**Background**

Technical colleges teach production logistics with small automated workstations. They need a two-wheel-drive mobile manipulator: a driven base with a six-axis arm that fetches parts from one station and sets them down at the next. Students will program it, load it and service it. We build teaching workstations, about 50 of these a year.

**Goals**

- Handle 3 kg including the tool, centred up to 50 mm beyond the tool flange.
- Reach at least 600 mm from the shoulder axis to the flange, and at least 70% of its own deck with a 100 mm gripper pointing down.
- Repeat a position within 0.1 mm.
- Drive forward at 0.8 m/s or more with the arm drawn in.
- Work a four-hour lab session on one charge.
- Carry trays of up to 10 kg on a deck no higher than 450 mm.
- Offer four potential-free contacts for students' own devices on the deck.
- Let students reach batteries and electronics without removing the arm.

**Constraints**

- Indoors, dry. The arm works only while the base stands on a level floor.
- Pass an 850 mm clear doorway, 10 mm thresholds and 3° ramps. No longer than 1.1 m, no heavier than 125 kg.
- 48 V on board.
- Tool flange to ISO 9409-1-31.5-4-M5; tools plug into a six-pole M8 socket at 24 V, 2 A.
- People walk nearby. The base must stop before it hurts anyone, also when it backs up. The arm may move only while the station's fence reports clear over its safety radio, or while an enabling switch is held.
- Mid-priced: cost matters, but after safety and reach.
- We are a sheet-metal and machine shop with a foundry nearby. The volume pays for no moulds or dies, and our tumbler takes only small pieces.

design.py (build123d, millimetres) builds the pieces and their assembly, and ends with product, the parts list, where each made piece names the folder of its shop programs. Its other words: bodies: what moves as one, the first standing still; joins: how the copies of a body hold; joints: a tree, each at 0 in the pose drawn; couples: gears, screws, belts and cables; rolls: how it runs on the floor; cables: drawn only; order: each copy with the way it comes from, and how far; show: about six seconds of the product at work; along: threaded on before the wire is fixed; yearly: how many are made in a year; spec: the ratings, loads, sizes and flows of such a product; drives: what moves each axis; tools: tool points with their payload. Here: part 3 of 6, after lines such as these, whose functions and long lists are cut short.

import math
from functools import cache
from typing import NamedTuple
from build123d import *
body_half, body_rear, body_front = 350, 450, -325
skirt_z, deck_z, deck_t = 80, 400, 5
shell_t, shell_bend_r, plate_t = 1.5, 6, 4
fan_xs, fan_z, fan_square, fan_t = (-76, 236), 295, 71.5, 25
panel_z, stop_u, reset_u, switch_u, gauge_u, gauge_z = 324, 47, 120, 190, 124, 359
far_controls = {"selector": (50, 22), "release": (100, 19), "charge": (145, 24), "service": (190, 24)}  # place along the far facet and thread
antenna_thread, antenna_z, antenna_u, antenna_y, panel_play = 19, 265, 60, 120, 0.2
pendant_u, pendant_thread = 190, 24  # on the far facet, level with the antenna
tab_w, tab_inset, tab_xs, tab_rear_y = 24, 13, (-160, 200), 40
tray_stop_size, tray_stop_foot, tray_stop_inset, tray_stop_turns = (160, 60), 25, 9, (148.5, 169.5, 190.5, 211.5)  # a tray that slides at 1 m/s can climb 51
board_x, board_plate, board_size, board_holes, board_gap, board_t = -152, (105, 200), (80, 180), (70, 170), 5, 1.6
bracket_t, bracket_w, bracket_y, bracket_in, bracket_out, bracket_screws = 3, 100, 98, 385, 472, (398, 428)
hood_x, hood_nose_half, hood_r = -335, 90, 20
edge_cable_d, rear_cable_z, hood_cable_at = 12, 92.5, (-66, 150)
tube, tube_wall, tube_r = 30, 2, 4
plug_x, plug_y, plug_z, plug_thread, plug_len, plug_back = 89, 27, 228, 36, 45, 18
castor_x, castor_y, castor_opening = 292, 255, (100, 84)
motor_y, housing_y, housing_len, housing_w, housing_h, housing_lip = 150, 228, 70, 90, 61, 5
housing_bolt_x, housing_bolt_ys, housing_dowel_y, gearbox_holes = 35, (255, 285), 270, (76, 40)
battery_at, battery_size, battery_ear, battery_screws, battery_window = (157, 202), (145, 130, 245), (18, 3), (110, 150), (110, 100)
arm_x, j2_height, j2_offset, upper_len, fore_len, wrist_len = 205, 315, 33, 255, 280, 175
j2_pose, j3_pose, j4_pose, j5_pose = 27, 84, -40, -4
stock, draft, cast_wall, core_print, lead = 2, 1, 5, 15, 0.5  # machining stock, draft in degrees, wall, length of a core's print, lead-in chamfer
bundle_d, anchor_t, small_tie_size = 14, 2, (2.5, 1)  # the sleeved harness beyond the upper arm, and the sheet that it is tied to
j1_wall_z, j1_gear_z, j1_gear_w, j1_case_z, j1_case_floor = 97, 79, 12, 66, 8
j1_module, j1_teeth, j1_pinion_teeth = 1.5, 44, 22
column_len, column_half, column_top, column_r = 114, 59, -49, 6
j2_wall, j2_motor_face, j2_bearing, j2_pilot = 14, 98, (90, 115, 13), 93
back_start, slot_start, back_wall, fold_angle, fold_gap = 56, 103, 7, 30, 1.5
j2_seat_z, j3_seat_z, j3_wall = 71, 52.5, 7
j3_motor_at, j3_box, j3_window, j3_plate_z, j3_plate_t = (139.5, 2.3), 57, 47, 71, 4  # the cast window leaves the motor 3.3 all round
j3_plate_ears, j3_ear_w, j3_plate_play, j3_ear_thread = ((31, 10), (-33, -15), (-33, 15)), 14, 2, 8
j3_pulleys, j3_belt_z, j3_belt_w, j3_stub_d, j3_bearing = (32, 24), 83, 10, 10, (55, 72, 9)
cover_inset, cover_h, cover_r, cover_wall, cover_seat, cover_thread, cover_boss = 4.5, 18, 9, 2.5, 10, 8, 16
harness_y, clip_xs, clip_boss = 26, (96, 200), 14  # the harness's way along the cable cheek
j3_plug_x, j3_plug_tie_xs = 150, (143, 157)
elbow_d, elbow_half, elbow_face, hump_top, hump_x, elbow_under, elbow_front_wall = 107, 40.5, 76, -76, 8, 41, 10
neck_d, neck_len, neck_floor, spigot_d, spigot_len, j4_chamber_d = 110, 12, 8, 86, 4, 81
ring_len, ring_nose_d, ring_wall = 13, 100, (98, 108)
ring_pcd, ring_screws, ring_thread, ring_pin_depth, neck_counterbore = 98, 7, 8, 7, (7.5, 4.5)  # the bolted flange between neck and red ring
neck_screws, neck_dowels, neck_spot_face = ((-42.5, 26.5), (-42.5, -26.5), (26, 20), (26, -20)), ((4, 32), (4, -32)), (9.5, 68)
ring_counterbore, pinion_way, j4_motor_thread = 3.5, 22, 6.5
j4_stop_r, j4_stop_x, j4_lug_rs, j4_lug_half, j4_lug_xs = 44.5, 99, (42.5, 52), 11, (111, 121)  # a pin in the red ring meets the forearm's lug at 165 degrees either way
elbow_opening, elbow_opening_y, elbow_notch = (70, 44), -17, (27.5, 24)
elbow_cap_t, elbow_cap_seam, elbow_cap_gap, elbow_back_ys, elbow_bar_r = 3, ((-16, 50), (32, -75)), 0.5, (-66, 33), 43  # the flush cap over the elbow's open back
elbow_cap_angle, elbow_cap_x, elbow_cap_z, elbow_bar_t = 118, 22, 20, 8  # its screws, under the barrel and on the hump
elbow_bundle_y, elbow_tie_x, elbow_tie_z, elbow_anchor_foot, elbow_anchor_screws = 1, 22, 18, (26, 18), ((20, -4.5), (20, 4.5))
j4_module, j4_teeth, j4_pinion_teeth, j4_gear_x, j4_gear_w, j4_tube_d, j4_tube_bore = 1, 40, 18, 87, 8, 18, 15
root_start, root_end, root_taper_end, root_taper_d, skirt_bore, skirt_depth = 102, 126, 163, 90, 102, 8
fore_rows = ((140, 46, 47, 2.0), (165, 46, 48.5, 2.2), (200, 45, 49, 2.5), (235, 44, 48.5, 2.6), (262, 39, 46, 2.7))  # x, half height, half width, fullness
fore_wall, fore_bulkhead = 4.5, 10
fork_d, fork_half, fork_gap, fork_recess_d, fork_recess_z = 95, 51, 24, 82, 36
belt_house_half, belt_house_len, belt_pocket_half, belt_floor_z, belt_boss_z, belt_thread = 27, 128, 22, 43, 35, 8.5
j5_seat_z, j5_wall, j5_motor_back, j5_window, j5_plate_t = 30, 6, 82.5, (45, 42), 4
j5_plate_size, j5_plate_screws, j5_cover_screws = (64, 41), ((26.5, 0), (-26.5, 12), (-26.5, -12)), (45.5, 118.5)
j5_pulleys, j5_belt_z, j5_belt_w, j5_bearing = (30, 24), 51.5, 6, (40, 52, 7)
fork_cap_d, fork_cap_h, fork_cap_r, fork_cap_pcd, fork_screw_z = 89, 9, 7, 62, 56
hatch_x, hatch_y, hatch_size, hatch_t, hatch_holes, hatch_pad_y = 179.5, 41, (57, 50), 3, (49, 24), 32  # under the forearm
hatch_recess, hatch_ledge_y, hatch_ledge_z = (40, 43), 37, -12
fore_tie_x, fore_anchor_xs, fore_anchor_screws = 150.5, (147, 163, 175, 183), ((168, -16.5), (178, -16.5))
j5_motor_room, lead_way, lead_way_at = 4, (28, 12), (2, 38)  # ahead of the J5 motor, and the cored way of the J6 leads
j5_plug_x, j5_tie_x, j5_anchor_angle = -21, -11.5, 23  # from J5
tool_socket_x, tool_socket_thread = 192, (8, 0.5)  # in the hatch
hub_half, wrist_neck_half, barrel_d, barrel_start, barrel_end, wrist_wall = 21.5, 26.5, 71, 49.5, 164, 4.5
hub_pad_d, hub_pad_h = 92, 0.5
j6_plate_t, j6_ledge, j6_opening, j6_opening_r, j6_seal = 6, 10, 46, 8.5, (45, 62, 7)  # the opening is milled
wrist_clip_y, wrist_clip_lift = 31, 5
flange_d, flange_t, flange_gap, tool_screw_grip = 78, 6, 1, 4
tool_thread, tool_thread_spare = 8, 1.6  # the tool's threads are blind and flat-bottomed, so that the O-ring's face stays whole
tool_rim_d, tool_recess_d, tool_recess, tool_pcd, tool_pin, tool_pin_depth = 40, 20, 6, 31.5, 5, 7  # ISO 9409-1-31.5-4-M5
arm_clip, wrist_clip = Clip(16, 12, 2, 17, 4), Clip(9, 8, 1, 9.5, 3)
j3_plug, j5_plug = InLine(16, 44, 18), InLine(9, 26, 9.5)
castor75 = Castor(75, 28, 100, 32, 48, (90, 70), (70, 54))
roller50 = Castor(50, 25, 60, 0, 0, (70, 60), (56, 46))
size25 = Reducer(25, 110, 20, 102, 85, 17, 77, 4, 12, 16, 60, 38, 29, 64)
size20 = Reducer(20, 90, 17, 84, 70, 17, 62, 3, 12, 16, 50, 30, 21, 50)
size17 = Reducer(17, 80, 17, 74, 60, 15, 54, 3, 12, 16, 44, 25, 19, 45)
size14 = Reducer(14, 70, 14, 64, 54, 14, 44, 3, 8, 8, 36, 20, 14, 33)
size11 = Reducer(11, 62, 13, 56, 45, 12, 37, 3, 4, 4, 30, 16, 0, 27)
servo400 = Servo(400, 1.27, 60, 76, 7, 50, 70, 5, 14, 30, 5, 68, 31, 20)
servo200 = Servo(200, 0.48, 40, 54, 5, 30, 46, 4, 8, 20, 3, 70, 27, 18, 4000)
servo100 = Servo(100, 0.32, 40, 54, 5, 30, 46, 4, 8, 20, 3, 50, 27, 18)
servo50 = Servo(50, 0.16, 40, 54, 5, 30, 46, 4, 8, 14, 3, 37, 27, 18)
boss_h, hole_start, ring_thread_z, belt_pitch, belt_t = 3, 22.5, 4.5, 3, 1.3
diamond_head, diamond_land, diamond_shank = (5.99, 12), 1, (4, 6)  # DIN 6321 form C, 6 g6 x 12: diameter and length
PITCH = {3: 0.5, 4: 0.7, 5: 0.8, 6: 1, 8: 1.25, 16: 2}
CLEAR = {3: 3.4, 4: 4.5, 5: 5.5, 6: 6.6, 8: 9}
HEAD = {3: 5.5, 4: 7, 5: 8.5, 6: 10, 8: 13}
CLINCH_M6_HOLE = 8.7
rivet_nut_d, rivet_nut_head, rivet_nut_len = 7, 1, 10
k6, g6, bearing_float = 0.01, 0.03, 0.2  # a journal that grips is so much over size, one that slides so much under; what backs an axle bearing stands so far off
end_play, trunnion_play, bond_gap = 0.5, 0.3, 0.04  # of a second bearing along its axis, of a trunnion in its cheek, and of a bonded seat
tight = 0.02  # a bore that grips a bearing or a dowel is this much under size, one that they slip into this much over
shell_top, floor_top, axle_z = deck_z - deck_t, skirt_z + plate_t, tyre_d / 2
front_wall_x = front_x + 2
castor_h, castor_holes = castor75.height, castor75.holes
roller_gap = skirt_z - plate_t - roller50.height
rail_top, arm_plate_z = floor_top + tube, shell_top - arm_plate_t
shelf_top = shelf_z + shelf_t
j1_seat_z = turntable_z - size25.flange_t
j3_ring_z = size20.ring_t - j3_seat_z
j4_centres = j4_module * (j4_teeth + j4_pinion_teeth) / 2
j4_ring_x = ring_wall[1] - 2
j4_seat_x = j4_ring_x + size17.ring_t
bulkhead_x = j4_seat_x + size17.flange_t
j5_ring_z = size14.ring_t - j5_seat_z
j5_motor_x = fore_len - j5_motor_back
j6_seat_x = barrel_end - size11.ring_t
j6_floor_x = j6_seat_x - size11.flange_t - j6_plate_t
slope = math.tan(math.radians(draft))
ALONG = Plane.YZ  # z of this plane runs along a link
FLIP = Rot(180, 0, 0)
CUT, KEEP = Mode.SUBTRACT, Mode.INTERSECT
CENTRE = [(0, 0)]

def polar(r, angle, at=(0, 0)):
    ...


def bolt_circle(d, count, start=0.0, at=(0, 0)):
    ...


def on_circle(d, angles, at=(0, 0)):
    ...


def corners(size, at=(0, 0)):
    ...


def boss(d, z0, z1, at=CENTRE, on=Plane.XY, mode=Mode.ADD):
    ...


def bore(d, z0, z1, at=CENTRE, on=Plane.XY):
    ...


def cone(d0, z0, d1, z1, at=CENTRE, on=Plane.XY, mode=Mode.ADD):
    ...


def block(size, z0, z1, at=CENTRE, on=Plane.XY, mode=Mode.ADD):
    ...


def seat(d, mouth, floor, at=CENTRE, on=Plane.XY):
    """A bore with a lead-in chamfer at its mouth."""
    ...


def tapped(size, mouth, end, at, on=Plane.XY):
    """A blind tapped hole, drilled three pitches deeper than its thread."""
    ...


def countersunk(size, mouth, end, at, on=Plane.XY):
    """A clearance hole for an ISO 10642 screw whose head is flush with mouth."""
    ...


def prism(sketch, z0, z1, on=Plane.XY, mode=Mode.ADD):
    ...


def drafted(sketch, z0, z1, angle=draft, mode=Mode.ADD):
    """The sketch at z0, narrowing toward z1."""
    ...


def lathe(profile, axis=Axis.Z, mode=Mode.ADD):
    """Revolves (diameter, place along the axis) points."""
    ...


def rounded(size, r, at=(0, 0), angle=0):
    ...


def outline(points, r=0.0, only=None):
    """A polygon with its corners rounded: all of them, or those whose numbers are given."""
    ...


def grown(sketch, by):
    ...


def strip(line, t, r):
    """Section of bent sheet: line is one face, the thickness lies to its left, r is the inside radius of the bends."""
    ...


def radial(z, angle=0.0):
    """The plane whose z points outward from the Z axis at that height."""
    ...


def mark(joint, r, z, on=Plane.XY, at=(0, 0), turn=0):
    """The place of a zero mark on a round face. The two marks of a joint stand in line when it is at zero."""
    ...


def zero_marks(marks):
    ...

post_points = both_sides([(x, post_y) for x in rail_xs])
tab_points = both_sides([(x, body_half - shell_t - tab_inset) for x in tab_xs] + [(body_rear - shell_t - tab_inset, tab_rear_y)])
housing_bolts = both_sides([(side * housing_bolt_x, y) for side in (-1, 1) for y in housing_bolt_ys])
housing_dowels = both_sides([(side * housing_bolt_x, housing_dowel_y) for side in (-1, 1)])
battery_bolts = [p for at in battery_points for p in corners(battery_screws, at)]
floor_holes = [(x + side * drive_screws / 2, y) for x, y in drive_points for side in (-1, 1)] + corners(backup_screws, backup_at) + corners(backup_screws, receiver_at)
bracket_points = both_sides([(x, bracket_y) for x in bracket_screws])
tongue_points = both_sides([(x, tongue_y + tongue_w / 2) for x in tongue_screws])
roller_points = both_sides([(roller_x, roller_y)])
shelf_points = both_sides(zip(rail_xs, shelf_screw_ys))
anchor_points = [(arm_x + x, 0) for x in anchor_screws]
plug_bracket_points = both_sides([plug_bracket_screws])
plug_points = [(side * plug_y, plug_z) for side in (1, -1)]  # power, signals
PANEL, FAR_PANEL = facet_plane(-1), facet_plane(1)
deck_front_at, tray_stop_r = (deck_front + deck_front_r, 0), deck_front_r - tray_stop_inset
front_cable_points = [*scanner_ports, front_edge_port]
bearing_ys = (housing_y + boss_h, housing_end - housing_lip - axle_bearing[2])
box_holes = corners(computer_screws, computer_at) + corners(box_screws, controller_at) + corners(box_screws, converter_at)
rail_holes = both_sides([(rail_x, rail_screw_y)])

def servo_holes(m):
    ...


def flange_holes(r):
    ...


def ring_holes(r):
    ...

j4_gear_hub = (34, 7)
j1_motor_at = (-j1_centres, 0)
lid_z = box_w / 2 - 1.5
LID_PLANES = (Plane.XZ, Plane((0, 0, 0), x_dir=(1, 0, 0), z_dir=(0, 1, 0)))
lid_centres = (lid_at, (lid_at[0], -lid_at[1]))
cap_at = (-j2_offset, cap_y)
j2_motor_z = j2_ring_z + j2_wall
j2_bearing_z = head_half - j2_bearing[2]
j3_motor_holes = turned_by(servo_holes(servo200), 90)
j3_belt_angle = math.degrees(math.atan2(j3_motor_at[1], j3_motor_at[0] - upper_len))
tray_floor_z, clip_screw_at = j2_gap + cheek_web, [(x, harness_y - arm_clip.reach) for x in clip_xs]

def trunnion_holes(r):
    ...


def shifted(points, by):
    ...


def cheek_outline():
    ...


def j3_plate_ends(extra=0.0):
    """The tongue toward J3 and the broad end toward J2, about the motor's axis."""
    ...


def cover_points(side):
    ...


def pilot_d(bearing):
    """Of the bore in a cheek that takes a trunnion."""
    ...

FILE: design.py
def make_plug_plate():
    """Lies under both clips, and carries the two connectors at which the harness parts before J3."""
    with BuildPart() as part:
        prism(rounded((clip_xs[1] - clip_xs[0] + arm_clip.width, j3_plug.pitch + j3_plug.d), 4, (sum(clip_xs) / 2, harness_y)), 0, anchor_t)
        for at in clip_screw_at:
            prism(rounded((arm_clip.width, 14), 4, at), 0, anchor_t)
        bore(CLEAR[4], 0, anchor_t, clip_screw_at)
    return part.part


def arm_cover(side):
    """Lies on the cheek at z = 0 and rises toward that side."""
    plan = grown(cheek_outline(), -cover_inset)
    with BuildPart() as part:
        prism(plan, 0, side * cover_h)
        fillet(part.edges().group_by(Axis.Z)[-1 if side > 0 else 0], cover_r)
        with BuildPart(mode=Mode.PRIVATE) as room:
            prism(grown(cheek_outline(), -cover_inset - cover_wall), 0, side * (cover_h - cover_wall))
            fillet(room.edges().group_by(Axis.Z)[-1 if side > 0 else 0], cover_r - cover_wall)
            bore(12.5, 0, side * cover_h, cover_points(side))
        add(room.part, mode=CUT)
        bore(CLEAR[4], 0, side * cover_h, cover_points(side))
        bore(8, side * cover_seat, side * cover_h, cover_points(side))
    return part.part


def make_cable_cover():
    return arm_cover(1)


def make_drive_cover():
    return arm_cover(-1)


trunnion_t = 5


def trunnion_profile(r, bearing, seat_z, bearing_z):
    """A hollow flanged stub that carries the inner link's second bearing and lets the harness through.

    It has play in its cheek, and centres itself on the bearing before its screws are tightened. One ring of each bearing slides:
    the inner one at J2, the outer one at J3 and J5..
    """
    d, pilot, top, slides = bearing[0], pilot_d(bearing) - trunnion_play, seat_z + trunnion_t, bearing is j2_bearing
    journal, shoulder = d - g6 if slides else d + k6, bearing_z + bearing[2] + end_play * slides
    inside, collar = d - 7, d + 0.25 * (bearing[1] - d) - 0.25
    neck = [
        (collar, shoulder), (collar, shoulder + 1.5), (pilot - 2 * lead, shoulder + 1.5), (pilot, shoulder + 1.5 + lead),
    ] if pilot > collar + 2 else [(pilot - 2 * lead, shoulder), (pilot, shoulder + lead)]
    return [
        (inside + 2, bearing_z), (d - 2 * lead, bearing_z), (journal, bearing_z + lead), (journal, shoulder), *neck, (pilot, seat_z), (r.flange_d, seat_z),
        (r.flange_d, top), (inside + 3, top), (inside, top - 1.5), (inside, bearing_z + 1),
    ]


j3_bearing_z, j5_bearing_z = elbow_half - j3_bearing[2], hub_half - j5_bearing[2]
trunnions = {"j2": (size25, j2_bearing, j2_seat_z, j2_bearing_z), "j3": (size20, j3_bearing, j3_seat_z, j3_bearing_z), "j5": (size14, j5_bearing, j5_seat_z, j5_bearing_z)}
fork_cap_points, j5_anchor_points = bolt_circle(fork_cap_pcd, 2, 90), on_circle(fork_cap_pcd, (180 - j5_anchor_angle, 180 + j5_anchor_angle))


def puller_holes(r):
    """Two threads that jack a trunnion out; at J5 they hold the cap, and two more the anchor."""
    return fork_cap_points + j5_anchor_points if r is size14 else bolt_circle(r.flange_pcd, 2)


def trunnion(joint):
    r, _, seat_z, _ = trunnions[joint]
    with BuildPart() as part:
        lathe(trunnion_profile(*trunnions[joint]))
        bore(CLEAR[r.screw], seat_z, seat_z + trunnion_t, trunnion_holes(r))
        bore(r.screw, seat_z, seat_z + trunnion_t, puller_holes(r))
    return part.part


def make_j2_trunnion():
    return trunnion("j2")


def make_j3_trunnion():
    return trunnion("j3")


def make_j5_trunnion():
    return trunnion("j5")


def slots(points, size, angle, z0, z1):
    """Slots that let a motor plate slide to tension its belt."""
    for at in points:
        with BuildSketch(mode=Mode.PRIVATE) as s:
            with Locations(at):
                SlotCenterToCenter(2, CLEAR[size], rotation=angle)
        prism(s.sketch, z0, z1, mode=CUT)


def make_j3_motor_plate():
    with BuildPart() as part:
        for shape in (rounded((servo200.frame + 4, servo200.frame + 4), 6), *j3_plate_ends()):
            prism(shape, -j3_plate_t, 0)
        bore(servo200.pilot_d + 0.2, -j3_plate_t, 0)
        bore(servo200.screw, -j3_plate_t, 0, j3_motor_holes)
        slots(j3_plate_ears, 4, j3_belt_angle + fold_angle, -j3_plate_t, 0)
    return part.part


# ================================================================ elbow
j3_inner_z = j3_ring_z + j3_wall
j4_motor_at = (-j4_centres, 0)
j4_motor_holes = shifted(servo_holes(servo100), j4_motor_at)
neck_end = elbow_face + neck_len
ring_points, ring_pin_at = bolt_circle(ring_pcd, ring_screws, 180), [polar(ring_pcd / 2, 360 / ring_screws)]
elbow_cap_planes = [
    plane for z in (-elbow_cap_z, elbow_cap_z) for plane in (
        radial(z, elbow_cap_angle).offset(elbow_d / 2 - slope * elbow_cap_z), Plane((elbow_cap_x, hump_top + slope * elbow_cap_z, z), x_dir=(1, 0, 0), z_dir=(0, -1, 0)),
    )
]  # fmt: skip
j4_stop_at = [(j4_stop_r, 0)]
elbow_marks, red_ring_marks = [mark("J3", elbow_d / 2 - slope * elbow_half, 5 - elbow_half)], [mark("J4", neck_d / 2, neck_end + ring_len - 2.5, ALONG)]


def elbow_side(inset, face):
    r, corner = elbow_d / 2 - inset, (hump_x + inset * 0.4, hump_top + inset)
    tangent = math.degrees(math.atan2(corner[1], corner[0]) - math.acos(r / math.hypot(*corner)))
    under = math.degrees(math.asin((elbow_under - inset) / r))
    with BuildSketch() as s:
        with BuildLine():
            ThreePointArc(polar(r, under), (-r, 0), polar(r, tangent))
            Polyline(polar(r, tangent), corner, (face, corner[1]), (face, elbow_under - inset), polar(r, under))
        make_face()
        fillet([s.vertices().sort_by_distance(p)[0] for p in (corner, polar(r, under))], 6)
    return s.sketch


def behind_seam(gap=0.0):
    """The side of the seam on which the cap lies."""
    a, b = (Vector(p) for p in elbow_cap_seam)
    along = (b - a).normalized()
    back = along.rotate(Axis.Z, -90)
    return outline([tuple(p + back * depth)[:2] for p, depth in ((a - along * 30, gap), (a - along * 30, 100), (b + along * 30, 100), (b + along * 30, gap))])


@cache
def elbow_form():
    face = elbow_face + stock + 1
    with BuildPart() as part:
        with BuildSketch(mode=Mode.PRIVATE) as side:
            add(elbow_side(0, face))
            add(behind_seam(), mode=CUT)
            add(elbow_side(elbow_cap_t, face))
        drafted(side.sketch, 0, elbow_half + stock)
        mirror(about=Plane.XY)
        cone(size20.ring_d - 4, -elbow_half - stock, size20.ring_d - 6, j3_ring_z - stock, mode=CUT)
    return part.part


@cache
def elbow_core():
    """Its print leaves the back open between two bars, which take the cap's screws."""
    inside, (low, high) = elbow_half - cast_wall - 1, elbow_back_ys
    with BuildPart() as part:
        prism(elbow_side(cast_wall, elbow_face - elbow_front_wall), -inside, inside)
        fillet([e for e in part.edges() if abs(e.center().Z) > inside - 1 or e.center().X > elbow_face - elbow_front_wall - 0.1], 3)
        with BuildSketch(mode=Mode.PRIVATE) as bars:
            add(outline([(-60, high), (-12, high), (-6, 60), (-60, 60)]))
            Circle(elbow_bar_r, mode=CUT)
            add(outline([(-20, low), (-20, hump_top), (elbow_cap_x + 20, hump_top), (elbow_cap_x + 10, low)]))
        prism(bars.sketch, -inside, inside, mode=CUT)
        prism(rounded((high - low, 2 * inside), 3, ((low + high) / 2, 0)), -elbow_d / 2 - core_print, elbow_cap_x, ALONG)
        cone(size20.ring_d + 14, -inside, size20.ring_d + 3, j3_inner_z + stock, mode=CUT)
        cone(j3_bearing[1] + 12, inside, j3_bearing[1] + 2, j3_bearing_z - 4, mode=CUT)
        boss(j3_bearing[1] - 7, 0, elbow_half + stock + core_print)
        boss(40, -elbow_half - stock - core_print, 0)
        prism(
            rounded((elbow_opening[0] - 2 * stock, elbow_opening[1] - 2 * stock), 8, (elbow_opening_y, 0)), elbow_face - elbow_front_wall - 1,
            elbow_face + stock + 1 + core_print, ALONG,
        )
    return part.part


def elbow_windows():
    """The J4 motor's way, and a notch for the anchor's foot."""
    return rounded(elbow_opening, 9, (elbow_opening_y, 0)), rounded(elbow_notch, 5.5, (elbow_notch[0] / 2, 0))


def make_elbow():
    wall = elbow_face - elbow_front_wall
    with BuildPart() as part:
        add(elbow_form())
        add(elbow_core(), mode=CUT)
        block((200, 200), elbow_face, elbow_face + 2 * stock, on=ALONG, mode=CUT)
        for side in (-1, 1):
            block((200, 200), side * elbow_half, side * (elbow_half + stock), mode=CUT)
        seat(size20.ring_d, -elbow_half, j3_ring_z)
        seat(j3_bearing[1] + tight, elbow_half, j3_bearing_z - end_play)
        bore(j3_bearing[1] - 3, j3_inner_z, elbow_half)
        bore(CLEAR[3], j3_ring_z, j3_inner_z, ring_holes(size20))
        for window in elbow_windows():
            prism(window, wall, elbow_face, ALONG, CUT)
        bore(CLEAR[5], wall, elbow_face, neck_screws, ALONG)
        bore(neck_spot_face[0], wall - 1, neck_spot_face[1], neck_screws, ALONG)
        bore(4 - tight, wall, elbow_face, neck_dowels, ALONG)
        for plane in elbow_cap_planes:
            bore(3, 0, -elbow_cap_t - elbow_bar_t, on=plane)
        zero_marks(elbow_marks)
    return part.part


def make_elbow_cap():
    """Flush with the elbow's back. Behind it lie the neck's screws, the J4 plugs and the ties."""
    with BuildPart() as part:
        drafted(elbow_side(0, elbow_face), 0, elbow_half)
        drafted(elbow_side(elbow_cap_t, elbow_face), 0, elbow_half, mode=CUT)
        prism(behind_seam(elbow_cap_gap), 0, elbow_half, mode=KEEP)
        mirror(about=Plane.XY)
        for plane in elbow_cap_planes:
            countersunk(3, 0, -elbow_cap_t - 1, CENTRE, plane)
            bore(2.24 * 3, 0, 1, on=plane)
    return part.part


elbow_anchor_y = elbow_bundle_y + bundle_d / 2
elbow_anchor_line = [(-bundle_d / 2, elbow_anchor_y), (elbow_face, elbow_anchor_y), (elbow_face, elbow_anchor_foot[0])]


def make_elbow_anchor():
    """Screwed to the neck. One tie holds the harness on the axis of J3 and one on that of J4, so that each joint only twists it."""
    r, foot, top, flare = bundle_d / 2, elbow_anchor_foot[1] / 2, elbow_tie_z + 3, elbow_face - 12
    with BuildPart() as part:
        prism(strip(elbow_anchor_line, anchor_t, anchor_t), -foot, top)
        prism(outline([
            (-r, -r), (flare - 4, -r), (flare, -foot), (elbow_face, -foot), (elbow_face, foot), (flare, foot), (flare - 4, r), (r, r), (r, top), (-r, top),
        ], 2, (0, 7, 8, 9)), -elbow_anchor_foot[0], 0, Plane.XZ, KEEP)
        bore(CLEAR[3], elbow_face - anchor_t, elbow_face, elbow_anchor_screws, ALONG)
    return part.part


def neck_profile():
    end, fit = neck_end + spigot_len, spigot_d - 0.05
    return [
        (j4_tube_d, elbow_face), (neck_d - 2, elbow_face), (neck_d, elbow_face + 1), (neck_d, neck_end), (fit, neck_end), (fit, end - lead),
        (fit - 2 * lead, end), (j4_chamber_d, end), (j4_chamber_d, elbow_face + neck_floor), (j4_tube_d, elbow_face + neck_floor),
    ]


def make_j4_motor_flange():
    """The blue neck between elbow and red ring: it carries the J4 motor and holds the spur gears."""
    floor = elbow_face + neck_floor
    with BuildPart() as part:
        lathe(neck_profile(), Axis.X)
        seat(servo100.pilot_d, elbow_face, elbow_face + boss_h, [j4_motor_at], ALONG)
        bore(pinion_way, elbow_face, floor, [j4_motor_at], ALONG)
        bore(4, elbow_face, floor, j4_motor_holes[:1], ALONG)
        tapped(4, elbow_face, elbow_face + j4_motor_thread, j4_motor_holes[1:], ALONG)
        bore(5, elbow_face, neck_end, neck_screws, ALONG)
        bore(3, elbow_face, floor, elbow_anchor_screws, ALONG)
        bore(4 + tight, elbow_face, floor, neck_dowels, ALONG)
        bore(CLEAR[4], elbow_face, neck_end, ring_points, ALONG)
        bore(neck_counterbore[0], elbow_face, elbow_face + neck_counterbore[1], ring_points, ALONG)
        bore(4 + tight, elbow_face, neck_end, ring_pin_at, ALONG)
    return part.part


def red_ring_profile():
    end, (back, front), recess = neck_end + ring_len, ring_wall, neck_end + spigot_len + 0.5
    return [
        (spigot_d + 2 * lead, neck_end), (neck_d, neck_end), (neck_d, end), (ring_nose_d, end), (ring_nose_d, front - lead), (ring_nose_d - 2 * lead, front),
        (size17.ring_d + 2 * lead, front), (size17.ring_d, front - lead), (size17.ring_d, j4_ring_x), (43, j4_ring_x), (43, back), (j4_chamber_d, back),
        (j4_chamber_d, recess), (spigot_d, recess), (spigot_d, neck_end + lead),
    ]  # fmt: skip


def make_red_ring():
    """Holds the J4 reducer and its stop pin, and closes the gear chamber. Seven screws draw its face onto the neck's; a spigot centres it and a dowel clocks it."""
    with BuildPart() as part:
        lathe(red_ring_profile(), Axis.X)
        bore(CLEAR[3], ring_wall[0], j4_ring_x, ring_holes(size17), ALONG)
        bore(6, ring_wall[0], ring_wall[0] + ring_counterbore, ring_holes(size17), ALONG)
        bore(6 - tight, j4_stop_x, ring_wall[1], j4_stop_at, ALONG)
        tapped(4, neck_end, neck_end + ring_thread, ring_points, ALONG)
        bore(4 - tight, neck_end, neck_end + ring_pin_depth, ring_pin_at, ALONG)
        zero_marks(red_ring_marks)
    return part.part


# ================================================================ forearm
J5_AT = [(fore_len, 0)]
j5_plate_points = shifted(j5_plate_screws, (j5_motor_x, 0))
j5_cover_points = [(fore_len - back, 0) for back in j5_cover_screws]
swing = 121  # of the wrist's barrel, either way
HATCH = Plane((hatch_x, 0, 0), x_dir=(-1, 0, 0), z_dir=(0, 1, 0))  # z is the forearm's y, and y its z
tool_socket_at, fore_anchor_points = [(hatch_x - tool_socket_x, 0)], [(hatch_x - x, z) for x, z in fore_anchor_screws]
forearm_marks = [mark("J4", neck_d / 2, root_start + 3, ALONG), mark("J5", fork_d / 2, -fork_gap - 4, at=J5_AT[0])]

def full_section(x, half_y, half_z, n):
    """A section between an ellipse (n = 2) and a square, as two splines that meet at the parting."""
    halves = []
    for side in (1, -1):
        turns = [math.pi * k / 12 for k in range(13)]
        reach = [(abs(math.cos(t) / half_y) ** n + abs(math.sin(t) / half_z) ** n) ** (-1 / n) for t in turns]
        points = [(x, r * math.cos(t), side * r * math.sin(t) * (0 < k < 12)) for k, (t, r) in enumerate(zip(turns, reach))]
        halves.append(Edge.make_spline(points, [Vector(0, -2 * slope, side), Vector(0, -2 * slope, -side)]))
    return Face(Wire(halves))


def barrel_swing(extra=0.0):
    """Where the wrist's barrel stands at the ends of its swing."""
    for angle in (-swing, swing):
        plane = Plane((fore_len, 0, 0), x_dir=(0, 0, 1), z_dir=(*polar(1, angle), 0))
        boss(barrel_d + 3 + 2 * extra, 0 if extra else barrel_start - 1.5, 150, on=plane, mode=CUT if extra else Mode.ADD)


def belt_house(d, half, length):
    with BuildSketch() as s:
        with Locations(J5_AT[0]):
            Circle(d / 2)
        add(rounded((length, 2 * half), half - 12, (fore_len - length / 2, 0)))
        fillet([v for v in s.vertices() if abs(math.dist((v.X, v.Y), J5_AT[0]) - d / 2) < 0.01 and v.X < fore_len], 10)
    return s.sketch


def belt_pocket(inset=0.0):
    return rounded((belt_house_len - 24 - 2 * inset, 2 * (belt_pocket_half - inset)), 7 - inset, (fore_len - belt_house_len / 2 - 7, 0))


def hatch_seat():
    """Runs out toward the wrist."""
    return rounded((hatch_size[0] + 19, hatch_size[1] + 14), 6.5, (-8, 0))


def hatch_window():
    """Beside it a ledge is left for the anchor's foot."""
    return rounded((hatch_recess[0], hatch_recess[1] / 2 - hatch_ledge_z), 5.5, (0, (hatch_recess[1] / 2 + hatch_ledge_z) / 2))


@cache
def forearm_form():
    top = fork_half + stock
    with BuildPart() as part:
        loft([full_section(*row) for row in fore_rows])
        lathe([
            (0, root_start - stock - 1.5), (neck_d - 6, root_start - stock - 0.2), (neck_d, root_start - stock + 0.2), (neck_d, root_end),
            (root_taper_d, root_taper_end), (0, root_taper_end),
        ], Axis.X)
        for side in (-1, 1):
            drafted(rounded((hatch_size[0] + 2, 20), 3, (hatch_x, hatch_y + stock + 0.5 - 10)), 0, side * hatch_size[1] / 2)
        cone(fork_d + 1, 0, fork_d + 1 - 2 * slope * top, top, J5_AT)
        drafted(belt_house(fork_d + 1, belt_house_half, belt_house_len), 0, -top)
        drafted(belt_pocket(stock), -top, -belt_floor_z - stock, 3, CUT)
        for side in (-1, 1):
            cone(fork_recess_d + 1, side * top, fork_recess_d, side * fork_recess_z, J5_AT, mode=CUT)
            cone(size14.flange_d - 2 * stock, side * fork_recess_z, size14.flange_d - 3 * stock, side * (j5_seat_z + stock), J5_AT, mode=CUT)
            cone(50, side * (j5_seat_z + stock), 48, 0, J5_AT, mode=CUT)
    return part.part


@cache
def forearm_core():
    start = bulkhead_x + fore_bulkhead
    rows = [(start, 45.5, 46, 2.0), *fore_rows[1:4]]
    with BuildPart() as part:
        loft([full_section(x, y - fore_wall, z - fore_wall, n) for x, y, z, n in rows])
        block((40, 120), -60, 60, [(j5_motor_x + servo50.frame / 2 + j5_motor_room + 20, 0)], mode=CUT)
        barrel_swing(fore_wall - 0.5)
        block((2 * belt_house_len, 2 * belt_house_half - 8), -60, -belt_boss_z, J5_AT, mode=CUT)
        prism(rounded((j5_window[0] - 2 * stock, j5_window[1] - 2 * stock), 4, (j5_motor_x, 0)), -fork_half - stock - core_print, -20)
        prism(rounded(lead_way, 5, lead_way_at), j5_motor_x, fore_len - 30, ALONG)
        block((hatch_size[0] + 8, 2 * fork_half), hatch_pad_y, fork_half, on=HATCH, mode=CUT)
        prism(grown(hatch_window(), -stock), hatch_pad_y - 1, fork_half + core_print, HATCH)
        lathe([
            (0, root_start - stock - 2 - core_print), (skirt_bore - 2 * stock, root_start - stock - 2 - core_print), (skirt_bore - 2 * stock, root_end - 4),
            (88, bulkhead_x - stock), (size17.boss_d - 2 * stock, bulkhead_x - stock), (size17.boss_d - 2 * stock, start + 1), (0, start + 1),
        ], Axis.X)
        lug = [polar(r, 180 + side * j4_lug_half) for side in (-1, 1) for r in j4_lug_rs[::side]]
        prism(outline(lug), *j4_lug_xs, ALONG, CUT)
    return part.part


@cache
def wrist_fork_core():
    """Room for the wrist's hub and for the swing of its barrel."""
    with BuildPart() as part:
        boss(fork_d + 5, -fork_gap, fork_gap, J5_AT)
        block((85, barrel_d), -fork_gap, fork_gap, [(fore_len + 42.5, 0)])
        for angle in (-swing, swing):
            prism(rounded((barrel_start, 2 * wrist_neck_half + 5), 1, polar(barrel_start / 2, angle, J5_AT[0]), angle), -fork_gap, fork_gap)
        barrel_swing()
        block((200, 190), -100, 100, J5_AT, mode=KEEP)
    return part.part


def make_forearm():
    with BuildPart() as part:
        add(forearm_form())
        add([forearm_core(), wrist_fork_core()], mode=CUT)
        block((120, 120), root_start - 2 * stock, root_start, on=ALONG, mode=CUT)
        seat(skirt_bore, root_start, root_start + skirt_depth, on=ALONG)
        bore(size17.flange_d + 2, root_start, bulkhead_x, on=ALONG)
        seat(size17.boss_d, bulkhead_x, bulkhead_x + fore_bulkhead, on=ALONG)
        tapped(3, bulkhead_x, bulkhead_x + fore_bulkhead + 1, flange_holes(size17), ALONG)
        for side in (-1, 1):
            block((300, 120), side * fork_half, side * (fork_half + stock), [(fore_len + 150 - belt_house_len - 4, 0)], mode=CUT)
        prism(belt_pocket(), -fork_half, -belt_floor_z, mode=CUT)
        prism(rounded(j5_window, 4, (j5_motor_x, 0)), -belt_floor_z, -belt_boss_z, mode=CUT)
        seat(size14.flange_d, -fork_recess_z, -j5_seat_z, J5_AT)
        bore(size14.ring_d + 2, -j5_seat_z, -fork_gap, J5_AT)
        bore(3, -j5_seat_z, -fork_gap, shifted(flange_holes(size14), J5_AT[0]))
        bore(3, -belt_floor_z, -belt_boss_z, j5_plate_points[1:] + j5_cover_points[1:])
        tapped(3, -belt_floor_z, belt_thread - belt_floor_z, j5_plate_points[:1] + j5_cover_points[:1])
        bore(size14.flange_d + 1, j5_seat_z, fork_recess_z, J5_AT)
        seat(pilot_d(j5_bearing), j5_seat_z, fork_gap, J5_AT)
        bore(3, j5_seat_z, fork_gap, shifted(trunnion_holes(size14), J5_AT[0]))
        prism(hatch_seat(), hatch_y, fork_half, HATCH, CUT)
        prism(rounded(hatch_recess, 4.5), hatch_ledge_y, hatch_y, HATCH, CUT)
        prism(hatch_window(), hatch_pad_y, hatch_ledge_y, HATCH, CUT)
        bore(3, hatch_pad_y, hatch_y, corners(hatch_holes) + fore_anchor_points, HATCH)
        zero_marks(forearm_marks)
    return part.part


def make_forearm_hatch():
    """Carries the tool socket. Behind it lie the J5 plugs and the tie beyond J4."""
    with BuildPart() as part:
        prism(rounded(hatch_size, 5), 0, hatch_t)
        countersunk(3, hatch_t, 0, corners(hatch_holes))
        bore(tool_socket_thread[0], 0, hatch_t, tool_socket_at)
    return part.part


fore_anchor_line = [(hatch_ledge_y + anchor_t, 1 - hatch_recess[1] / 2), (hatch_ledge_y + anchor_t, -bundle_d / 2), (-bundle_d / 2, -bundle_d / 2)]


def make_forearm_anchor():
    """Its tongue holds the harness on the axis of J4, clear of the tube's mouth."""
    r, top, (tip, back, front, foot), clear = bundle_d / 2, hatch_ledge_y + anchor_t, fore_anchor_xs, servo50.frame / 2 + 3
    with BuildPart() as part:
        prism(strip(fore_anchor_line, anchor_t, anchor_t), tip, foot, ALONG)
        prism(outline([
            (tip, -r), (front, -r), (front, clear), (foot, clear + foot - front), (foot, top), (back, top), (back, r), (tip, r),
        ], 2, (0, 1, 6, 7)), -hatch_recess[1], 0, mode=KEEP)
        bore(CLEAR[3], hatch_ledge_y, top, fore_anchor_points, HATCH)
    return part.part


def make_j5_anchor():
    """Lies on the J5 trunnion, and carries the two connectors of the J6 leads."""
    (x, y), _ = j5_anchor_points
    with BuildPart() as part:
        prism(rounded((8, 2 * y + 8), 3.5, (x, 0)), 0, anchor_t)
        prism(rounded((j5_tie_x + 3.5 - x, j5_plug.pitch + j5_plug.d), 1.5, ((j5_tie_x + 3.5 + x) / 2, 0)), 0, anchor_t)
        bore(CLEAR[3], 0, anchor_t, j5_anchor_points)
    return part.part


def tool_socket():
    """IEC 61076-2-104 M8, six poles."""
    with BuildPart() as part:
        boss(tool_socket_thread[0], -8, 0)
        with BuildSketch():
            RegularPolygon(5.5, 6, major_radius=False)
        extrude(amount=4)
        boss(10, 4, 8)
        bore(8, 3, 8)
        boss(5, 3, 7)
    return part.part


def make_j5_motor_plate():
    with BuildPart() as part:
        prism(rounded(j5_plate_size, 4), -j5_plate_t, 0)
        bore(servo50.pilot_d + 0.2, -j5_plate_t, 0)
        bore(4, -j5_plate_t, 0, servo_holes(servo50))
        slots(j5_plate_screws, 3, 0, -j5_plate_t, 0)
    return part.part


def fork_cap(plan, inner, side, posts, foot):
    """A shallow dome on a cheek of the fork, drawn down by two screws through posts."""
    top = fork_half + fork_cap_h
    with BuildPart() as part:
        prism(plan, side * fork_half, side * top)
        fillet(part.edges().group_by(Axis.Z)[-1 if side > 0 else 0], fork_cap_r)
        with BuildPart(mode=Mode.PRIVATE) as room:
            prism(inner, side * fork_half, side * (top - cover_wall))
            fillet(room.edges().group_by(Axis.Z)[-1 if side > 0 else 0], fork_cap_r - cover_wall)
        add(room.part, mode=CUT)
        boss(7, side * foot, side * (top - 1), posts)
        boss(10, side * (fork_screw_z - 2), side * (top - 1), posts)
        bore(CLEAR[3], side * foot, side * top, posts)
        bore(6, side * fork_screw_z, side * top, posts)
    return part.part


def make_wrist_cap():
    disc = lambda d: Pos(*J5_AT[0]) * Sketch([Face(Wire.make_circle(d / 2))])
    return fork_cap(disc(fork_cap_d), disc(fork_cap_d - 2 * cover_wall), 1, shifted(fork_cap_points, J5_AT[0]), j5_seat_z + trunnion_t)


def make_belt_cover():
    plan = belt_house(fork_cap_d, belt_house_half - 2, belt_house_len - 1)
    return fork_cap(plan, grown(plan, -cover_wall), -1, j5_cover_points, belt_floor_z)


# ================================================================ wrist
j5_inner_z = j5_ring_z + j5_wall
wrist_clip_screw_at = [(0, wrist_clip_y - wrist_clip.reach)]
wrist_marks = [mark("J5", fork_d / 2 - slope * hub_half, 5 - hub_half), mark("J6", barrel_d / 2, barrel_end - 4, ALONG)]


def wrist_side():
    with BuildSketch() as s:
        Circle(fork_d / 2)
        with Locations((barrel_start / 2 + 5, 0)):
            Rectangle(barrel_start + 10, 2 * wrist_neck_half)
    return s.sketch


def j6_window():
    return rounded((j6_opening, j6_opening), j6_opening_r)


@cache
def wrist_form():
    end = barrel_end + stock
    with BuildPart() as part:
        drafted(wrist_side(), 0, hub_half - hub_pad_h)
        cone(hub_pad_d, hub_half - hub_pad_h, hub_pad_d - 0.2, hub_half + stock)
        mirror(about=Plane.XY)
        lathe([(0, barrel_start - 1), (barrel_d - 6, barrel_start + 0.5), (barrel_d, barrel_start + 3.5), (barrel_d, end), (0, end + 1)], Axis.X)
        cone(size14.ring_d - 4, -hub_half - stock, size14.ring_d - 6, j5_ring_z - stock, mode=CUT)
    return part.part


@cache
def wrist_core():
    inside, ledge = hub_half - wrist_wall, j6_floor_x - j6_ledge
    with BuildPart() as part:
        boss(fork_d - 2 * wrist_wall, -inside, inside)
        block((barrel_start + 10, 2 * (wrist_neck_half - wrist_wall)), -inside, inside, [(barrel_start / 2 + 5, 0)])
        fillet([e for e in part.edges() if abs(e.center().Z) > inside - 1 and e.center().X < barrel_start], 2.5)
        boss(size14.ring_d + 8, -inside, j5_inner_z + stock, mode=CUT)
        boss(j5_bearing[1] + 10, j5_bearing_z - 4, inside, mode=CUT)
        boss(j5_bearing[1] - 6, 0, hub_half + stock + core_print)
        boss(28, -hub_half - stock - core_print, 0)
        boss(barrel_d - 2 * wrist_wall, barrel_start + cast_wall, ledge, on=ALONG)
        cone(2 * inside - 1, barrel_start + 0.5, 2 * inside + 8, barrel_start + cast_wall, on=ALONG)
        boss(j6_opening - 2 * stock, ledge, j6_floor_x + stock, on=ALONG)  # round, so that the ledge is an even ring that one riser feeds; its corners are milled out
        boss(size11.flange_d - 2 * stock, j6_floor_x + stock, barrel_end + stock + 1 + core_print, on=ALONG)
    return part.part


def make_wrist():
    with BuildPart() as part:
        add(wrist_form())
        add(wrist_core(), mode=CUT)
        block((100, 100), barrel_end, barrel_end + 2 * stock, on=ALONG, mode=CUT)
        seat(size11.flange_d, barrel_end, j6_floor_x, on=ALONG)
        prism(j6_window(), j6_floor_x - j6_ledge, j6_floor_x, ALONG, CUT)
        bore(3, j6_floor_x - j6_ledge, j6_floor_x, flange_holes(size11), ALONG)
        for side in (-1, 1):
            bore(fork_d, side * hub_half, side * (hub_half + stock))
        seat(size14.ring_d, -hub_half, j5_ring_z)
        seat(j5_bearing[1] + tight, hub_half, j5_bearing_z - end_play)
        bore(j5_bearing[1] - 2, j5_inner_z, hub_half)
        bore(CLEAR[3], j5_ring_z, j5_inner_z, ring_holes(size14))
        bore(3, j5_ring_z, j5_inner_z, wrist_clip_screw_at)
        zero_marks(wrist_marks)
    return part.part


def j6_flange_profile():
    d, inside = size11.flange_d - 0.04, servo50.pilot_d
    return [(inside + 2 * lead, 0), (d - 2 * lead, 0), (d, lead), (d, j6_plate_t), (inside + 2 * lead, j6_plate_t), (inside, j6_plate_t - lead), (inside, lead)]


def make_j6_motor_flange():
    """One bore centres both the motor and the reducer."""
    with BuildPart() as part:
        lathe(j6_flange_profile())
        bore(CLEAR[3], 0, j6_plate_t, flange_holes(size11))
        bore(4, 0, j6_plate_t, servo_holes(servo50))
    return part.part


flange_len = wrist_len - barrel_end
tool_screws = bolt_circle(tool_pcd, 4, 45)
tool_flange_marks = [mark("J6", flange_d / 2, flange_gap + flange_t / 2)]


def tool_flange_profile():
    front, rim, pilot = flange_gap + flange_t, tool_rim_d - 0.02, size11.shaft_d + 0.06
    return [
        (0, -0.8), (pilot - 0.6, -0.8), (pilot, -0.5), (pilot, 0), (size11.ring_d - 1, 0), (size11.ring_d - 1, flange_gap), (flange_d - 2 * lead, flange_gap), (flange_d, flange_gap + lead),
        (flange_d, front - lead), (flange_d - 2 * lead, front), (rim, front), (rim, flange_len - lead), (rim - 2 * lead, flange_len),
        (tool_recess_d + 2 * lead, flange_len), (tool_recess_d, flange_len - lead), (tool_recess_d, flange_len - tool_recess), (0, flange_len - tool_recess),
    ]  # fmt: skip


def make_tool_flange():
    with BuildPart() as part:
        lathe(tool_flange_profile())
        bore(5, flange_len - tool_thread, flange_len, tool_screws)
        bore(5 - PITCH[5], flange_len - tool_thread - tool_thread_spare, flange_len, tool_screws)
        bore(tool_pin, flange_len - tool_pin_depth, flange_len, [(tool_pcd / 2, 0)])
        bore(CLEAR[3], 0, flange_len, ring_holes(size11))
        bore(6, tool_screw_grip, flange_len, ring_holes(size11))
        zero_marks(tool_flange_marks)
    return part.part


# ================================================================ standard parts
def hex_socket(across, z0, z1):
    with BuildSketch(mode=Mode.PRIVATE) as s:
        RegularPolygon(across / 2, 6, major_radius=False)
    prism(s.sketch, z0, z1, mode=CUT)


@cache
def screw(standard, d, length):
    tip, key = [(d, 0.12 * d - length), (0.76 * d, -length), (0, -length)], {3: 2, 4: 2.5, 5: 3, 6: 4, 8: 5}[d]
    with BuildPart() as part:
        if standard == "ISO4762":
            lathe([(0, d), (0.9 * HEAD[d], d), (HEAD[d], 0.9 * d), (HEAD[d], 0), (d, 0), *tip])
            hex_socket(key + 0.5 + (d > 4) / 2, 0.45 * d, d)
        elif standard == "ISO7380":
            lathe([(0, 0.55 * d), (0.8 * d, 0.55 * d), (1.4 * d, 0.38 * d), (1.75 * d, 0.2 * d), (1.9 * d, 0.08 * d), (1.9 * d, 0), (d, 0), *tip])
            hex_socket(key, 0.2 * d, d)
        elif standard == "ISO10642":
            lathe([(0, 0), (2.24 * d, 0), (d, -0.62 * d), *tip])
            hex_socket(key, -0.44 * d, 0)
        elif standard == "ISO4027":
            lathe([(0, 0), (d, 0), (d, 3 * d / 8 - length), (d / 4, -length), (0, -length)])
            hex_socket(d / 2, -0.4 * length, 0)
        else:
            lathe([(0, 0), (d, 0), *tip])
            hex_socket(d / 2, -0.4 * length, 0)
    return part.part


@cache
def dowel(d, length):
    with BuildPart() as part:
        boss(d, 0, length)
        chamfer(part.edges().filter_by(GeomType.CIRCLE), d / 10)
    return part.part


def diamond_pin():
    """Its head stands on z = 0 and bears on two lands, toward +x and -x: it clocks the arm's foot, and leaves the distance to the round dowel free.."""
    (d, h), (shank_d, shank_len) = diamond_head, diamond_shank
    x, y = d / 2, diamond_land / 2
    with BuildPart() as part:
        lathe([(0, 0), (d, 0), (d, 2 * h / 3), (2 * d / 3, h), (0, h)])
        prism(outline([(x, -y), (x, y), (0, 0.4 * d), (-x, y), (-x, -y), (0, -0.4 * d)]), 0, h, mode=KEEP)
        boss(shank_d, -shank_len, 0)
        chamfer(part.edges().group_by(Axis.Z)[0], shank_d / 10)
    return part.part


def washer(inside, outside, t):
    with BuildPart() as part:
        boss(outside, 0, t)
        bore(inside, 0, t)
    return part.part


def lock_nut(d, across, hexagon, height):
    with BuildPart() as part:
        with BuildSketch():
            RegularPolygon(across / 2, 6, major_radius=False)
        extrude(amount=hexagon)
        cone(0.94 * across, hexagon, 0.8 * across, height)
        bore(d, 0, height)
    return part.part


def clinch_nut():
    with BuildPart() as part:
        boss(11, 0, 4)
        boss(CLINCH_M6_HOLE, -0.9, 0)
        bore(6, -0.9, 4)
    return part.part


def rivet_nut():
    """As set: the bulge lies under the tube's wall."""
    d, under = rivet_nut_d + 0.1, -tube_wall
    with BuildPart() as part:
        lathe([
            (5, rivet_nut_head), (10, rivet_nut_head), (10, 0), (d, 0), (d, under), (d + 0.6, under), (rivet_nut_d, under - 1.5),
            (rivet_nut_d, -rivet_nut_len), (5, -rivet_nut_len),
        ])
    return part.part


def grommet(t, lip=4):
    """Pushed in from above, until its lower lip springs out."""
    with BuildPart() as part:
        lathe([
            (8, -1.5), (edge_cable_d + lip - 2, -1.5), (edge_cable_d + lip, 0), (edge_cable_d, 0), (edge_cable_d, t), (edge_cable_d + 4, t),
            (edge_cable_d + 4, t + 1.5), (8, t + 1.5),
        ])
    return part.part


# ================================================================ where everything stands
WORLD, AXIAL = Location(), ALONG.location
AXLES = [Rot(0, 0, turn) * Pos(0, 0, axle_z) * Rot(90, 0, 0) for turn in (0, 180)]
CASTORS = [Pos(castor_x, side * castor_y, 0) for side in (-1, 1)]
CASTOR_AXLE = Pos(castor75.trail, 0, castor75.d / 2) * Rot(90, 0, 0)
ROLLERS, ROLLER_AXLE = [Pos(*at, roller_gap) for at in roller_points], Pos(0, 0, roller50.d / 2) * Rot(90, 0, 0)
FANS = [Pos(x, side * (body_half - shell_t), fan_z) * Rot(side * 90, 0, 0) for side in (-1, 1) for x in fan_xs]
FAN_WAYS = [Pos(0, 0, fan_t) * FLIP, WORLD] * 2  # the rear pair blows in over the batteries, the front pair out past the drives
TABS = [Pos(x, y, floor_top) * Rot(0, 0, 90 if abs(y) == tab_rear_y else 180 * (y > 0)) for x, y in tab_points]
STOP, RESET, SWITCH = (PANEL.location * Pos(u, panel_z, 0) for u in (stop_u, reset_u, switch_u))
GAUGE = PANEL.location * Pos(gauge_u, gauge_z, 0)
SELECTOR, RELEASE, CHARGE, SERVICE = (FAR_PANEL.location * Pos(-u, panel_z, 0) for u, _ in far_controls.values())
PENDANT = FAR_PANEL.location * Pos(-pendant_u, antenna_z, 0)
ANTENNAS = [Pos(front_wall_x, side * antenna_y, antenna_z) * Rot(0, -90, 0) for side in (1, -1)] + [FAR_PANEL.location * Pos(-antenna_u, antenna_z, 0)]  # WLAN, guard radio, WLAN
PLUGS = [Pos(plug_x, y, z) * AXIAL for y, z in plug_points]
BEHIND_PANEL = Pos(0, 0, -shell_t) * FLIP
GROMMETS = [Pos(front_wall_x, y, z) * AXIAL for y, z in front_cable_points] + [Pos(body_rear - shell_t, 0, rear_cable_z) * AXIAL, Pos(hood_x, *hood_cable_at) * AXIAL]
board_z = deck_z + plate_t + board_gap
TRAY_STOPS = [Pos(*deck_front_at, deck_z) * Rot(0, 0, turn) * Pos(tray_stop_r, 0, 0) for turn in tray_stop_turns]

PEDESTAL = Pos(arm_x, 0, deck_z)
SHOULDER = PEDESTAL * Pos(j2_offset, 0, j2_height) * Rot(90, 0, 0)
UPPER = SHOULDER * Rot(0, 0, 90 + j2_pose)
ELBOW = UPPER * Pos(upper_len, 0, 0) * Rot(0, 0, j3_pose)
FORE = ELBOW * Rot(j4_pose, 0, 0)
WRIST = FORE * Pos(fore_len, 0, 0) * Rot(0, 0, j5_pose)
TOOL = WRIST * AXIAL * Pos(0, 0, barrel_end)
LIDS = [PEDESTAL * plane.location * Pos(*at, lid_z) for plane, at in zip(LID_PLANES, lid_centres)]
CAPS = [SHOULDER * Pos(*cap_at, 0) * turn * Pos(0, 0, column_half) for turn in (WORLD, FLIP)]

# each reducer: its size, and the places of its flange and of its ring
J1_UNIT, J6_UNIT = PEDESTAL * Pos(0, 0, j1_seat_z) * FLIP, WRIST * AXIAL * Pos(0, 0, j6_seat_x)
SIZE = {"J1": size25, "J2": size25, "J3": size20, "J4": size17, "J5": size14, "J6": size11}
FLANGE = {
    "J1": J1_UNIT, "J2": UPPER * Pos(0, 0, -j2_seat_z), "J3": UPPER * Pos(upper_len, 0, -j3_seat_z), "J4": FORE * AXIAL * Pos(0, 0, j4_seat_x) * FLIP,
    "J5": FORE * Pos(fore_len, 0, -j5_seat_z), "J6": J6_UNIT,
}
RING = {
    "J1": J1_UNIT, "J2": SHOULDER * Pos(0, 0, -j2_seat_z), "J3": ELBOW * Pos(0, 0, -j3_seat_z), "J4": ELBOW * AXIAL * Pos(0, 0, j4_seat_x) * FLIP,
    "J5": WRIST * Pos(0, 0, -j5_seat_z), "J6": J6_UNIT,
}
O_RING = {j: RING[j] * Pos(0, 0, SIZE[j].ring_t - 0.6) for j in SIZE}

# each motor: its type, and the places of its case and of its rotor
J3_PLATE, J5_PLATE = UPPER * Pos(*j3_motor_at, -j3_plate_z) * Rot(0, 0, -fold_angle), FORE * Pos(j5_motor_x, 0, -belt_floor_z)
SERVO = {"left wheel": servo400, "right wheel": servo400, "J1": servo400, "J2": servo400, "J3": servo200, "J4": servo100, "J5": servo50, "J6": servo50}
MOTOR = {
    "left wheel": AXLES[0] * Pos(0, 0, motor_y) * Rot(0, 0, -90),
    "right wheel": AXLES[1] * Pos(0, 0, motor_y) * Rot(0, 0, 90),
    "J1": PEDESTAL * Pos(*j1_motor_at, j1_case_z),
    "J2": SHOULDER * Pos(0, 0, j2_motor_z) * FLIP * Rot(0, 0, -90),
    "J3": J3_PLATE * FLIP,
    "J4": ELBOW * AXIAL * Pos(*j4_motor_at, elbow_face),
    "J5": J5_PLATE * FLIP * Rot(0, 0, 90),
    "J6": WRIST * AXIAL * Pos(0, 0, j6_floor_x),
}
ROTOR = {
    **MOTOR, "left wheel": AXLES[0] * Pos(0, 0, motor_y), "right wheel": AXLES[1] * Pos(0, 0, motor_y), "J1": MOTOR["J1"] * Rot(0, 0, 180 / j1_pinion_teeth),
    "J2": MOTOR["J2"] * Rot(0, 0, 90), "J4": MOTOR["J4"] * Rot(0, 0, 180 / j4_pinion_teeth),
}
of_type = lambda m: [axis for axis in SERVO if SERVO[axis] is m]

J1_PINION, J4_PINION = ROTOR["J1"] * Pos(0, 0, j1_gear_z - 1 - j1_case_z), ROTOR["J4"] * Pos(0, 0, j4_gear_x - elbow_face)
J1_GEAR, J4_GEAR = PEDESTAL * Pos(0, 0, j1_gear_z), ELBOW * AXIAL * Pos(0, 0, j4_gear_x)
j3_pulley_z, j5_pulley_z = j3_seat_z - j3_belt_z, j5_seat_z - j5_belt_z
J3_PULLEYS = (FLANGE["J3"] * Pos(0, 0, j3_pulley_z), ROTOR["J3"] * Pos(0, 0, j3_belt_z - j3_plate_z))
J5_PULLEYS = (FLANGE["J5"] * Pos(0, 0, j5_pulley_z), ROTOR["J5"] * Pos(0, 0, j5_belt_z - belt_floor_z))
j4_set_z = j4_gear_w + j4_gear_hub[1] / 2
BEARING = {"J2": SHOULDER * Pos(0, 0, j2_bearing_z), "J3": ELBOW * Pos(0, 0, j3_bearing_z), "J5": WRIST * Pos(0, 0, j5_bearing_z)}
J3_HUB, J5_HUB = UPPER * Pos(upper_len, 0, 0), FORE * Pos(fore_len, 0, 0)

# what holds the harness
plug_plate_top, j5_anchor_z = tray_floor_z + anchor_t, j5_seat_z + trunnion_t
CLIPS = [UPPER * Pos(x, harness_y, plug_plate_top) for x in clip_xs]
j3_plug_points = [(j3_plug_x, harness_y + side * j3_plug.pitch / 2, plug_plate_top + j3_plug.d / 2) for side in (-1, 1)]  # power, signals
j5_plug_points = [(fore_len + j5_plug_x, side * j5_plug.pitch / 2, j5_anchor_z + anchor_t + j5_plug.d / 2) for side in (-1, 1)]
ARM_TIES = [
    ELBOW * Pos(0, elbow_bundle_y, elbow_tie_z) * Rot(0, 0, 90), ELBOW * AXIAL * Pos(elbow_bundle_y, 0, elbow_tie_x), FORE * AXIAL * Pos(0, 0, fore_tie_x) * Rot(0, 0, -90),
]
HATCH_SEAT, WRIST_CLIP = FORE * HATCH.offset(hatch_y).location, WRIST * Pos(0, wrist_clip_y, j5_inner_z + wrist_clip_lift)
AXLE_BEARINGS = [axle * Pos(0, 0, y) for axle in AXLES for y in bearing_ys]


# ================================================================ screws and dowels
# Every screw of the arm, the wheel units and the castors is set with medium threadlocker; those of the reducers are class 12.9.
class Fixing(NamedTuple):
    bought: str
    bodies: list  # the copies are shared out evenly among these
    places: list

    @property
    def shape(self):
        standard, size = self.bought.split()
        d, length = map(int, size.lstrip("M").split("x"))
        return dowel(d, length) if standard == "ISO2338" else screw(standard, d, length)


def down(points, z, *frames):
    """Places of screws whose heads bear at z and whose shanks point down each frame's z."""
    return [frame * Pos(x, y, z) for frame in frames or [WORLD] for x, y in points]


def up(points, z, *frames):
    return [place * FLIP for place in down(points, z, *frames)]


def motor_screws(*axes):
    m = SERVO[axes[0]]
    return up(servo_holes(m), -m.flange_t, *[MOTOR[axis] for axis in axes])


def flange_screws(joint):
    return up(flange_holes(SIZE[joint]), -SIZE[joint].flange_t, FLANGE[joint])


def ring_screws_of(joint, grip):
    return down(ring_holes(SIZE[joint]), SIZE[joint].ring_t + grip, RING[joint])


def trunnion_screws(joint, frame):
    r, _, seat_z, _ = trunnions[joint]
    return down(trunnion_holes(r), seat_z + trunnion_t, frame)


def set_screw(frame, z, tip, length, angle=0):
    return [frame * radial(z, angle).location * Pos(0, 0, tip + length)]


key_top = lambda m: m.shaft_d / 2 + 0.4 * m.key
flat_r = lambda r: r.shaft_d / 2 - 0.5
BASE_ONLY = ["base"]
fixings = {
    "Castor screw": Fixing("ISO4762 M6x12", BASE_ONLY, up(corners(castor_holes), castor_h - 3, *CASTORS)),
    "Roller screw": Fixing("ISO4762 M6x16", BASE_ONLY, up(corners(roller50.holes), roller50.height - 3, *ROLLERS)),
    "Gearbox screw": Fixing("ISO4762 M5x16", BASE_ONLY, up(corners(gearbox_holes), housing_y - 8, *AXLES)),
    "Wheel motor screw": Fixing("ISO4762 M5x16", BASE_ONLY, motor_screws("left wheel", "right wheel")),
    "Housing dowel": Fixing("ISO2338 6x16", BASE_ONLY, up(housing_dowels, skirt_z + 16)),
    "Housing screw": Fixing("ISO4762 M8x16", BASE_ONLY, up(housing_bolts, skirt_z)),
    "Electronics screw": Fixing("ISO4762 M4x6", BASE_ONLY, down(box_holes, shelf_top + 2)),
    "Drive screw": Fixing("ISO4762 M4x6", BASE_ONLY, down(floor_holes, floor_top + 2)),
    "Rail screw": Fixing("ISO7380 M4x6", BASE_ONLY, down(rail_holes, shelf_top + 1)),
    "Shelf screw": Fixing("ISO4762 M5x16", BASE_ONLY, down(shelf_points, shelf_top)),
    "Battery screw": Fixing("ISO4762 M6x12", BASE_ONLY, down(battery_bolts, floor_top + battery_ear[1])),
    "Anchor screw": Fixing("ISO4762 M4x10", BASE_ONLY, up(anchor_points + plug_bracket_points, arm_plate_z - bracket_t)),
    "Post screw": Fixing("ISO10642 M8x20", BASE_ONLY, down(post_points, shell_top)),
    "Fan screw": Fixing("ISO7380 M4x35", BASE_ONLY, up(corners((fan_square,) * 2), -shell_t, *FANS)),
    "Shell screw": Fixing("ISO4762 M5x10", BASE_ONLY, up(tab_points, skirt_z)),
    "Bumper screw": Fixing("ISO4762 M6x12", BASE_ONLY, up(bracket_points, skirt_z - bracket_t) + up(tongue_points, skirt_z - plate_t)),
